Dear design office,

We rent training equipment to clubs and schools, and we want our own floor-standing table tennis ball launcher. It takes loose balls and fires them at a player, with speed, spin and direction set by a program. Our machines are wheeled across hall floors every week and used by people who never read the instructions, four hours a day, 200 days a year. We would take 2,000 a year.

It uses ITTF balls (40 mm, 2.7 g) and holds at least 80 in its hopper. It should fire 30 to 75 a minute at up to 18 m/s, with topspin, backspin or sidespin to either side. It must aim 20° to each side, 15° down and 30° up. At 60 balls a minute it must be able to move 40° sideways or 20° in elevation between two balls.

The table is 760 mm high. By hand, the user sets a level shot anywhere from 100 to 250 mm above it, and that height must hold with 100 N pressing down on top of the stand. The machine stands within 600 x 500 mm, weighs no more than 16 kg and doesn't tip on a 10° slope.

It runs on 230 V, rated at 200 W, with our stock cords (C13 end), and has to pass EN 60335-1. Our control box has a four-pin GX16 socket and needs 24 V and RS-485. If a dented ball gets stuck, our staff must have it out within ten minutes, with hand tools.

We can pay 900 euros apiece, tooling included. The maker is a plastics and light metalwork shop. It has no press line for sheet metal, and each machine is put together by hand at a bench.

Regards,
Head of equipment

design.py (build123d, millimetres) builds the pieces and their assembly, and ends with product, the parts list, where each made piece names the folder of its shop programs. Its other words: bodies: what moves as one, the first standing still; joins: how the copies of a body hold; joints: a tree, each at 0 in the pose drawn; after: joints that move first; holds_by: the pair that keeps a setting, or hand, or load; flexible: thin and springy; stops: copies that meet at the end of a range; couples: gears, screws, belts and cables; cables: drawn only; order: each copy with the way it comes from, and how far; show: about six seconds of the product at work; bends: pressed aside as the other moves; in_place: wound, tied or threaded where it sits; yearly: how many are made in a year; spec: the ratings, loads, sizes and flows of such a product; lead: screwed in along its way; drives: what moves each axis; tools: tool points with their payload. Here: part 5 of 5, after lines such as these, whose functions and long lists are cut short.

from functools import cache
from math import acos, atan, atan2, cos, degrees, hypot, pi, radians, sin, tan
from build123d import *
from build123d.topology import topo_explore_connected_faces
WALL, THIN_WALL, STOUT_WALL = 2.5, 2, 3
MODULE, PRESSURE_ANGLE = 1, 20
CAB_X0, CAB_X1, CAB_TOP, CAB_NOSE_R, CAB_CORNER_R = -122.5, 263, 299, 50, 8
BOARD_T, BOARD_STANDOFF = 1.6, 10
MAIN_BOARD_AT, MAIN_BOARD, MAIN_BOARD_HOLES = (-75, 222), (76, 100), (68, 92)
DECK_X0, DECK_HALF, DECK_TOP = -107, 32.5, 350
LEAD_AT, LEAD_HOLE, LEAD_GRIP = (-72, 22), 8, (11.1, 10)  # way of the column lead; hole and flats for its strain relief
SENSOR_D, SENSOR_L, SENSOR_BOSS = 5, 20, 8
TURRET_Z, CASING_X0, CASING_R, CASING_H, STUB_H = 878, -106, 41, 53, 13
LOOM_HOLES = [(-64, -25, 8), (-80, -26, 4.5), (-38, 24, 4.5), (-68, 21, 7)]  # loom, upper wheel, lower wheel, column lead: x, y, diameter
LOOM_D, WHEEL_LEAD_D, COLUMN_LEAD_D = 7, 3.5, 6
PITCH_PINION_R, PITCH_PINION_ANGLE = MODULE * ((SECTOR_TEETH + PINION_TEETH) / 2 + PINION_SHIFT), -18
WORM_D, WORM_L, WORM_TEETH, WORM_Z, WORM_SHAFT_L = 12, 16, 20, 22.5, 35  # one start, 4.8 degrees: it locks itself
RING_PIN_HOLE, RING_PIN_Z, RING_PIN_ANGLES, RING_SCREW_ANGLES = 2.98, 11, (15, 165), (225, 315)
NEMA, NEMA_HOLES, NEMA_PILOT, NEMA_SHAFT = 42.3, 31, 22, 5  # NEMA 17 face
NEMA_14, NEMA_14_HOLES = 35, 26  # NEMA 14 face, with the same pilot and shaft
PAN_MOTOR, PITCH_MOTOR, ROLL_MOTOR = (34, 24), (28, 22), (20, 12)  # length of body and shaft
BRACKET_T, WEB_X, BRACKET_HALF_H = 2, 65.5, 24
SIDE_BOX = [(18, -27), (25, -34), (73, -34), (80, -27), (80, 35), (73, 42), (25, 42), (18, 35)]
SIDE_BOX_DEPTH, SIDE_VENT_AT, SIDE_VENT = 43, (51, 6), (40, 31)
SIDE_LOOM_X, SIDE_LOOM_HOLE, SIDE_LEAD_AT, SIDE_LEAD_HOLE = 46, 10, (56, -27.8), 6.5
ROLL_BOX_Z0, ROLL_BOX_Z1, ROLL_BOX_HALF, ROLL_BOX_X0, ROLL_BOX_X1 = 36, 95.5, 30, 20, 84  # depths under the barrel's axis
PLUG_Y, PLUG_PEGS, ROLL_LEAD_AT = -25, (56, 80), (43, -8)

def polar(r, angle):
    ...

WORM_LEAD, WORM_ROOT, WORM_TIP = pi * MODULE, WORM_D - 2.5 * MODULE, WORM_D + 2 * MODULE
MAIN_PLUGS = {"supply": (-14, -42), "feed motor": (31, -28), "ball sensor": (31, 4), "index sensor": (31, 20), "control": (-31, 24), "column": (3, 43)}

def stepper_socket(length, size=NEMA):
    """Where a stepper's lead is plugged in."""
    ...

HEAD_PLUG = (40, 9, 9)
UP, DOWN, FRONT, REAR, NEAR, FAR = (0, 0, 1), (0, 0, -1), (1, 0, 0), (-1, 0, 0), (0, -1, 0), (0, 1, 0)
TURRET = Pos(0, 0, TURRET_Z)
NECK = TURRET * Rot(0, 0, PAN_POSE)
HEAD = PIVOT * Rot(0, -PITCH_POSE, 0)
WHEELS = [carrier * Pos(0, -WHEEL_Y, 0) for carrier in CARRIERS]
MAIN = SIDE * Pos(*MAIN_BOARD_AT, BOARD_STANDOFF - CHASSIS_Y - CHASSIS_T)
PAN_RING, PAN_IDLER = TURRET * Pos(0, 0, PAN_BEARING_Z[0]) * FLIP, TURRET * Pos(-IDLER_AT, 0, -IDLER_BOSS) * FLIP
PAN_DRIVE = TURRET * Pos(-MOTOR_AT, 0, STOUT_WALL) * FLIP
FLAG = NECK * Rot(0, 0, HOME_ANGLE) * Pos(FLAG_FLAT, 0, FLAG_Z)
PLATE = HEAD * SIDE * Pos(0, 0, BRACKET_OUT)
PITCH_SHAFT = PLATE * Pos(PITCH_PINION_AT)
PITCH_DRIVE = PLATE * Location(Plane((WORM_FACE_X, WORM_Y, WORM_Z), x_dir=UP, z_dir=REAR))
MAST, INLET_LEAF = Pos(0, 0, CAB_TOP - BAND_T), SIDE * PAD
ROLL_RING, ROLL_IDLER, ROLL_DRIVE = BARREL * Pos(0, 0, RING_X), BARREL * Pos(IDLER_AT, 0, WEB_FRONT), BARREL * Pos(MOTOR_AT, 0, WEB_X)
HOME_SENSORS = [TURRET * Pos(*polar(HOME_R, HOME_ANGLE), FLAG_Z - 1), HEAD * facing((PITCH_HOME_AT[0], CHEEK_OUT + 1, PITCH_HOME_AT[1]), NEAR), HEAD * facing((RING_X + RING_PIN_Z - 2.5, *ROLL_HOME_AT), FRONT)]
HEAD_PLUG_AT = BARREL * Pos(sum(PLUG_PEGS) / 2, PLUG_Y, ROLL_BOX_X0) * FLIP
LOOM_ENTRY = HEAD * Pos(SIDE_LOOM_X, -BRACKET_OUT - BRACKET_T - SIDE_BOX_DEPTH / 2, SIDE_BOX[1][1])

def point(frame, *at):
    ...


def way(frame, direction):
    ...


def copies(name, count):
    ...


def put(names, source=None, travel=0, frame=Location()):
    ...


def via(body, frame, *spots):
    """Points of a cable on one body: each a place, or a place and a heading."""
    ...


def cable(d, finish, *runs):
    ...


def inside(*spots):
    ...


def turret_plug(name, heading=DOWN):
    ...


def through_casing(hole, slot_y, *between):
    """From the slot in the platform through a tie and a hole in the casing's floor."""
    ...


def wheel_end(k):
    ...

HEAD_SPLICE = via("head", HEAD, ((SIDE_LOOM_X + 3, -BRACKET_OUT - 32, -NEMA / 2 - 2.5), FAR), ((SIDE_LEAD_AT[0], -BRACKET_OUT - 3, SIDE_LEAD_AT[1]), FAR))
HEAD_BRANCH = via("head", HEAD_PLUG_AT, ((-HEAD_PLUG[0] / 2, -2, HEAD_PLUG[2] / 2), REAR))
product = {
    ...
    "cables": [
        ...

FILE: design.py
        cable(COLUMN_LEAD_D, "black rubber", via("frame", MAIN, ((MAIN_PLUGS["column"][0], MAIN_BOARD[1] / 2, BOARD_T + 3), FAR)),
              inside(*[((*LEAD_AT, z), UP) for z in (CAB_TOP - 9, CAB_TOP + 6, DECK_TOP)]),
              inside((-88, 42, 385), (-122, 95, 440), (-106, 62, 505), (-83, 28, 560)),  # spare length for the height
              via("turret", TURRET, (-78, 24, -190), (-76, 22, -105), *[((*LOOM_HOLES[3][:2], z - CASING_H), UP) for z in (0, 7)], (-82, 16, -21), ((-98, 4, STOUT_WALL), UP)), turret_plug("column", UP)),
        cable(4, "black rubber", turret_plug("pan motor"), via("turret", TURRET, (-109, 10, 27), (-108, 1, 30)), via("turret", PAN_DRIVE * Rot(0, 0, -90), (stepper_socket(PAN_MOTOR[0]), FAR))),
        cable(3, "grey plastic", turret_plug("pan home"), via("turret", TURRET, ((-98, 13, STOUT_WALL), DOWN), (-86, 20, -16), ((-62, 35.2, -28), FRONT), ((-40, 35.2, -30), FRONT), ((8, 33, -32), FRONT)),
              via("turret", HOME_SENSORS[0], ((0, 0, -SENSOR_L), UP))),
        cable(LOOM_D, "black rubber", turret_plug("loom"), through_casing(0, -8, (-82, -18, -22)), via("turret", TURRET, (-38, -39, -79), ((20, -47, -85), FRONT)),
              via("neck", NECK, (66, -60, -62)), via("head", HEAD, ((40, -65, -125), (0.2, 0, 1))), via("head", LOOM_ENTRY, *[((0, 0, z), UP) for z in (-1, 5, -SIDE_BOX[1][1] - NEMA / 2)])),
        cable(3, "black rubber", via("head", PLATE, ((SIDE_LOOM_X, -22, SIDE_BOX_DEPTH / 2 + BRACKET_T), (1, 0.5, 0)), ((62, -19.5, WORM_Z), FRONT)), via("head", PITCH_DRIVE, (stepper_socket(PITCH_MOTOR[0], NEMA_14), (0, 1, -1)))),
        cable(4.5, "black rubber", HEAD_SPLICE, via("head", HEAD, ((44, -28, -31), REAR), ((26, PLUG_Y, -32), REAR)), via("head", HEAD_PLUG_AT, ((-HEAD_PLUG[0] / 2, 0, HEAD_PLUG[2] / 2), FRONT))),
        cable(4, "black rubber", HEAD_BRANCH, via("head", HEAD, ((11, -15, -39), FAR), ((ROLL_BOX_X0, ROLL_LEAD_AT[1], -ROLL_LEAD_AT[0]), FRONT), (42, -3, -42)),
              via("head", ROLL_DRIVE * Rot(0, 0, -90), (stepper_socket(ROLL_MOTOR[0]), (0, 1, 1)))),
        cable(3, "black rubber", HEAD_BRANCH, via("head", HEAD, ((26, -20, -33), FRONT), ((44, 0, -32), FAR), (42, 42, -30), (30, 60, -5), ((22, 63, 10), (-1, 0, 0.8))), via("head", HOME_SENSORS[1], ((0, 0, -SENSOR_L), UP))),
        cable(3, "black rubber", HEAD_BRANCH, via("head", HEAD, ((28, -22, -29), FRONT), ((52, 0, -31.5), FAR), (52, 23, -22), ((48, 32, 0), UP), (46, 25, 23)), via("head", HOME_SENSORS[2], ((0, 0, -SENSOR_L), UP))),
        cable(WHEEL_LEAD_D, "black rubber", turret_plug("wheel 1"), through_casing(1, -13, (-86, -19.5, -22)), via("turret", TURRET, (-80, -35, -95), (-51, -39, -130), ((-12, -41, -149), FRONT), (22, -43, -132)),
              via("neck", NECK, (46, -56, -45)), via("head", HEAD, (32, -78, -97), (63, -91, -48), (87, -86, -2)), via("barrel", WHEELS[0], (-28, -32, 48)), wheel_end(0)),
        cable(WHEEL_LEAD_D, "black rubber", turret_plug("wheel 2"), through_casing(2, 10, (-80, 20, -18), (-56, 17, -32)), via("turret", TURRET, (-52, 36, -95), (-59, 42, -149), (-40, 43, -186), (15, 43, -175)),
              via("neck", NECK, (60, 40, -61)), via("head", HEAD, (36, 42, -99), (76, 62, -88)), via("barrel", WHEELS[1], (-28, -31, 69)), wheel_end(1)),
    ],
    "order": [
        put("Base plate-1"), *[put([f"Castor stem-{k}", f"Castor hood-{k}", f"Castor wheels-{k}"], DOWN, 30) for k in range(1, 5)], put(copies("Castor nut", 4), UP, 15),
        put("Base-1", UP, 30), put(copies("Leg screw", 6), UP, 30), put(copies("Base sleeve", 4), UP, 30), put(["Power supply-1", "Terminal cover-1"], UP, 40), put(copies("Supply screw", 4), DOWN, 100),
        {"group": "rotor", "steps": [
            put("Rotor hub-1"), put("Feed rotor-1", NEAR, 30), put(["Feed bearing outer ring-1", "Feed bearing inner ring-1"], NEAR, 20), put("Rotor shaft-1", NEAR, 20)]},
        {"group": "near channel", "steps": [put("Near channel-1"), {"put": ["Stirrer bush-1"], "path": [[0, 0, -6], [0, -30, 0]]}, put(copies("Feed sensor", 2), NEAR, 50), put(copies("Sensor nut", 2), NEAR, 50)]},
        {"group": "feeder", "steps": [
            put("Far channel-1"), put(copies("Hatch insert", 2), NEAR, 20), put(["Feed motor-1", "Feed motor shaft-1"], FAR, 50), put(copies("Feed motor screw", 4), NEAR, 30),
            put("@rotor", NEAR, 30), put("@near channel", NEAR, 50), put("Inlet leaf-1", UP, 40, INLET_LEAF), put(copies("Inlet leaf screw", 2), UP, 40, INLET_LEAF),
            put("Duct hatch-1", NEAR, 50), put(copies("Hatch screw", 2), NEAR, 50)]},
        {"group": "chassis", "steps": [
            put("Chassis plate-1"), put(copies("Clinch standoff", 4), FAR, 20), put(copies("Channel nut", 4) + copies("Mast nut", 2), FAR, 10),
            {"put": copies("Chassis nut", 4)[:2], "path": [[3, 0, 0], [0, -30, 0]]}, {"put": copies("Chassis nut", 4)[2:], "path": [[-3, 0, 0], [0, -30, 0]]},
            put(copies("Wire clip", 2), NEAR, 30), put("Main board-1", NEAR, 20), put(copies("Main board screw", 4), NEAR, 20),
            put("@feeder", NEAR, 50), put(copies("Channel screw", 4), NEAR, 90), put("Mast clamp-1", NEAR, 90), put("Mast clamp-2", NEAR, 90), put(copies("Mast bolt", 2), NEAR, 120)]},
        {"group": "band", "steps": [
            put("Cabinet band-1"), {"put": copies("Clinch nut", 4), "path": [[0, 0, 3], [0, -80, 0]]}, put("Cable bush-1", UP, 15),
            put(["Mains inlet-1", "Mains switch rocker-1"], REAR, 45), {"put": ["Inlet boot-1"], "path": [[30, 0, 0], [0, -60, 0]]},
            {"put": ["Control socket-1"], "path": [[15, 0, 0], [0, -60, 0]]}, put("Socket nut-1", REAR, 20), put("Earth screw-1", REAR, 30),
            *[{"put": [name], "path": [[15, 0, 0], [0, -60, 0]]} for name in ("Toothed washer-1", "Earth nut-1", "Earth lug-1", "Earth nut-2")],
            put("@chassis", FAR, 120),  # while the band's legs are still free to spring apart
            put(copies("Chassis screw", 4)[:2], REAR, 40), put(copies("Chassis screw", 4)[2:], FRONT, 40)]},
        put("@band", UP, 60), put(copies("Base bolt", 4), DOWN, 100),
        put("Liner-1", UP, 300), put("Lower tube-1", UP, 340), put(copies("Mast screw", 4), UP, 370),  # the mast bolts and chassis screws are drawn tight now that the tube has centred the chassis
        put("Neck tube-1", UP, 400), put(copies("Socket screw", 3), NEAR, 240),
        {"group": "stirrer", "steps": [put("Stirrer shaft-1"), put("Shaft collar-1", DOWN, 40), put("Collar set screw-1", NEAR, 20)]},
        put("Bevel pinion-1", NEAR, 220), put("@stirrer", UP, 450), put("Bevel set screw-2", NEAR, 220), put("Bevel wheel-1", NEAR, 220), {"put": ["Bevel set screw-1"], "path": [[20, 0, 0], [0, -220, 0]]},
        {"group": "deck", "steps": [put("Deck-1"), put("Stirrer post-1", UP, 15)]}, put("@deck", UP, 370), put(copies("Deck screw", 4), UP, 370),
        {"group": "post", "steps": [put("Lower post-1"), put("Lower post insert-1", DOWN, 20)]}, put("@post", UP, 370),
        put(["Gas spring rod-1", "Gas spring tube-1"], UP, 370), {"put": ["Post nut-1"], "path": [[0, 0, -12], [0, -220, 0]]},
        {"group": "upper tube", "steps": [put("Upper tube-1"), put("Tube bush-1", DOWN, 20)]}, put("@upper tube", UP, 200),
        {"group": "upper post", "steps": [put("Upper post-1"), put("Post bush-1", DOWN, 20), put("Upper post insert-1", UP, 20)]}, put("@upper post", UP, 390),
        put("Height clamp-1", UP, 360), put("Tube collar-1", UP, 240), put("Pinch spacer-1", FRONT, 280), put("Pinch screw-1", NEAR, 240), put("Pinch nut-1", FAR, 240), put("Clamp nut-1", FAR, 240),
        {"group": "lever", "steps": [put("Clamp lever-1"), put("Clamp bolt-1", NEAR, 70), put("Clamp washer-1", FAR, 30), put("Lever cover-1", NEAR, 10), put(copies("Lever screw", 5), NEAR, 15)]},
        put("@lever", NEAR, 240),
        put("Turret casing-1", UP, 60), put("Post nut-2", UP, 50), {"put": ["Loom tie-1", "Column lead tie-1", *copies("Wheel lead tie", 2)], "in_place": "tied"},
        {"group": "pan motor", "steps": [put(["Pan motor-1", "Pan motor shaft-1"]), put("Pinion-1", DOWN, 15)]},
        {"group": "pan", "steps": [
            put("Platform-1"), put("Idler insert-1", DOWN, 15), put(["Pan bearing outer ring-2", "Pan bearing inner ring-2"], UP, 25),
            put("Pan sleeve-1", UP, 70),  # a tube backs the upper bearing's inner ring through the empty lower seat
            put(["Pan bearing outer ring-1", "Pan bearing inner ring-1"], DOWN, 40),  # pressed on both rings at once, with the sleeve's top and the platform on the anvil
            put("Home sensor-1", DOWN, 30), put("Sensor nut-3", DOWN, 30), put("Ring gear-1", DOWN, 35),
            *[put(f"Pan set screw-{k}", (*polar(1, a), 0), 120, PAN_RING) for k, a in enumerate(RING_SCREW_ANGLES, 1)],
            put("Home flag-1", FRONT, 60, FLAG), put(copies("Flag screw", 2), FRONT, 60, FLAG),
            put("@pan motor", UP, 90), put(copies("Pan motor screw", 4), DOWN, 50), put("Idler-1", DOWN, 40), put("Idler pin-1", DOWN, 40)]},
        put("@pan", UP, 60), put(copies("Standoff", 4), UP, 60), {"put": copies("Casing screw", 4)[::2], "path": [[0, 0, -70], [0, -220, 0]]}, {"put": copies("Casing screw", 4)[1::2], "path": [[0, 0, -70], [0, 220, 0]]},
        put("Casing side screw-1", NEAR, 220), put("Casing side screw-2", FAR, 220), put("Turret board-1", UP, 20), put(copies("Turret board screw", 4), UP, 20), put("Drive cover-1", UP, 50), put(copies("Drive cover screw", 4), UP, 90),
        put("Guide spring-1", UP, 80), put("Guide screw-1", FAR, 240, NECK), put("Near cheek-1", NEAR, 240, NECK), put("Far cheek-1", FAR, 240, NECK), put(copies("Cheek screw", 4)[:2], NEAR, 240, NECK), put(copies("Cheek screw", 4)[2:], FAR, 240, NECK),
        put("Near trim-1", NEAR, 240, NECK), put("Far trim-1", FAR, 240, NECK), put("Pitch sector-1", NEAR, 240, NECK), put(copies("Sector screw", 2), NEAR, 240, NECK),
        {"group": "worm wheel", "steps": [put("Worm wheel shaft-1"), put("Worm wheel-1", NEAR, 15, HEAD)]},
        {"group": "pitch motor", "steps": [put(["Pitch motor-1", "Pitch motor shaft-1"]), put(["Thrust bearing seat-1", "Thrust bearing washer-1"], REAR, 30, HEAD), put("Worm-1", REAR, 30, HEAD)]},
        {"group": "worm drive", "steps": [
            put("Worm bracket-1"), put("@pitch motor", FRONT, 30, HEAD), put(copies("Pitch motor screw", 4)[:2], REAR, 40, HEAD), put("Worm bush-1", FAR, 30, HEAD),
            {**put("@worm wheel", NEAR, 60, HEAD), "lead": round(WORM_LEAD * WORM_TEETH * WORM_D / MODULE), "at": point(PITCH_SHAFT, 0, 0, 0)}, put("Pinion-2", FAR, 15, HEAD),
            put(copies("Pitch motor screw", 4)[2:], REAR, 40, HEAD)]},
        {"group": "roll motor", "steps": [put(["Roll motor-1", "Roll motor shaft-1"]), put("Pinion-3", FRONT, 15, HEAD)]},
        {"group": "rear barrel", "steps": [put("Rear barrel-1"), put("Roll bush-1", REAR, 30, HEAD), put("Roll bush-2", FRONT, 15, HEAD)]},
        {"group": "roll gear", "steps": [put("Ring gear-2"), *[put(f"Stop pin-{k}", (*polar(1, a), 0), 20, ROLL_RING) for k, a in enumerate(RING_PIN_ANGLES, 1)]]},
        *[{"group": f"wheel {k}", "steps": [put(f"Wheel hub-{k}"), put(f"Tread-{k}", UP, 20, place)]} for k, place in enumerate(WHEELS, 1)],
        {"group": "head", "steps": [
            put("Head bracket-1"), put("Pivot bush-1", NEAR, 20, HEAD), put("Pivot bush-2", FAR, 20, HEAD), put("Motor plate-1", NEAR, 20, HEAD), put("Lead bush-1", NEAR, 20, HEAD),
            put(copies("Motor plate screw", 2), NEAR, 20, HEAD), put("@worm drive", NEAR, 30, HEAD), put(copies("Worm bracket screw", 2), NEAR, 60, HEAD),
            {"put": ["@rear barrel"], "path": [[4 * v for v in way(HEAD, REAR)], [90 * v for v in way(HEAD, UP)]]},
            put(copies("Barrel screw", 4), FRONT, 30, HEAD), put("Front barrel-1", REAR, 200, HEAD), put("@roll motor", REAR, 110, HEAD), put(copies("Roll motor screw", 4), FRONT, 110, HEAD),
            put("Idler-2", FRONT, 110, HEAD), put("Idler pin-2", FRONT, 110, HEAD), put("@roll gear", FRONT, 110, HEAD), put("Roll stop-1", FRONT, 110, HEAD), put("Roll stop nut-1", REAR, 100, HEAD),
            *[put(f"Roll set screw-{k}", (*polar(1, a), 0), 100, ROLL_RING) for k, a in enumerate(RING_SCREW_ANGLES, 1)],
            put("Home sensor-2", FAR, 40, HEAD), put("Home sensor-3", REAR, 110, HEAD), put("Sensor nut-4", FAR, 40, HEAD), put("Sensor nut-5", FRONT, 110, HEAD), put("Roll lid-1", FRONT, 110, HEAD), put("Roll cover-1", REAR, 100, HEAD),
            put(copies("Roll cover screw", 2), REAR, 110, HEAD), put("Head connector-1", REAR, 60, HEAD),
            *[step for k, place in enumerate(WHEELS, 1) for step in (
                put(f"Detent leaf-{k}", UP, 100, place), put(f"Wheel carrier-{k}", UP, 100, place), put(copies("Carrier screw", 4)[2 * k - 2:2 * k], UP, 100, place), put(f"@wheel {k}", NEAR, 100, place),
                put([f"Wheel motor-{k}", f"Wheel motor shaft-{k}"], UP, 100, place), put(copies("Wheel motor screw", 4)[2 * k - 2:2 * k], DOWN, 100, place),
                put(f"Hub set screw-{k}", NEAR, 100, place), put(f"Wheel guard-{k}", NEAR, 100, place), put(f"Motor cover-{k}", UP, 100, place), put(copies("Guard screw", 4)[2 * k - 2:2 * k], UP, 100, place))],
            put("Pitch cover-1", NEAR, 60, HEAD), put(copies("Pitch cover screw", 4), NEAR, 60, HEAD), put("Loom grip-1", DOWN, 100, HEAD)]},
        {"put": ["@head"], "path": [[3 * v for v in way(PLATE, (*polar(1, PITCH_PINION_ANGLE), 0))], [260 * v for v in way(HEAD, FRONT)]]},
        put("Pivot pin-1", NEAR, 240, NECK), put("Pivot pin-2", FAR, 240, NECK), put("Pitch stop-1", FAR, 240, NECK), put("Guide screw-2", UP, 100, HEAD),
        {"put": copies("Wheel lead tie", 4)[2:], "in_place": "tied"},  # tied on the threaded leads before their covers are screwed down
        {"group": "near shell", "steps": [put("Near shell-1"), put(copies("Shell insert", 5), FAR, 15), put(copies("Shell tie", 5), FAR, 15), put("Badge ring-1", NEAR, 10)]},
        {"group": "far shell", "steps": [put("Far shell-1"), put("Badge ring-2", FAR, 10)]},
        put("@near shell", NEAR, 200), put("@far shell", FAR, 200), put(copies("Shell screw", 5), FAR, 280),
        {"put": ["Neck collar-1"], "path": [[0, 0, 30], [150, 0, 0]]},
        {"group": "hopper", "steps": [put("Hopper-1"), put("Hopper rim-1", UP, 20)]}, {"put": ["@hopper"], "path": [[0, 0, 50], [240, 0, 0]]}, put(copies("Neck set screw", 2), FAR, 240),
        {"group": "finger", "steps": [put("Stirrer hub-1"), put("Stirrer finger-1", FRONT, 30), put("Stirrer set screw-2", UP, 15)]},
        {"put": ["@finger"], "path": [[0, 0, 130], [0, -240, 0]]}, {"put": ["Stirrer set screw-1"], "path": [[0, -12, 0], [0, 0, 130], [0, -240, 0]]},
        put("Cord coupler-1", REAR, 50), put("Control plug-1", REAR, 60), put("Mains plug-1", REAR, 50),
        put("Control plug-2", REAR, 60),
    ],
    "show": [
        {"move": {"clamp": 360}, "seconds": 0.5}, {"move": {"height": -90}, "seconds": 0.6}, {"move": {"height": 0}, "seconds": 0.6}, {"move": {"clamp": 0}, "seconds": 0.5},
        {"move": {"pan": -30, "pitch": 20, "feed": 90, "wheel 1": 720, "wheel 2": 720}, "seconds": 1.2},
        {"move": {"roll": -90, "pitch": 5, "feed": 180, "wheel 1": 1440, "wheel 2": 1440}, "seconds": 1.2},
        {"move": {"pan": 15, "pitch": -15, "roll": -180, "feed": 270, "wheel 1": 2160, "wheel 2": 2160}, "seconds": 1.2},
        {"move": {"pan": 0, "pitch": 0, "roll": 0, "feed": 360, "wheel 1": 2880, "wheel 2": 2880}, "seconds": 1.6},
    ],
    "spec": {"grams": 15400, "volts": 230, "watts": 200},  # the mass is an estimate
}
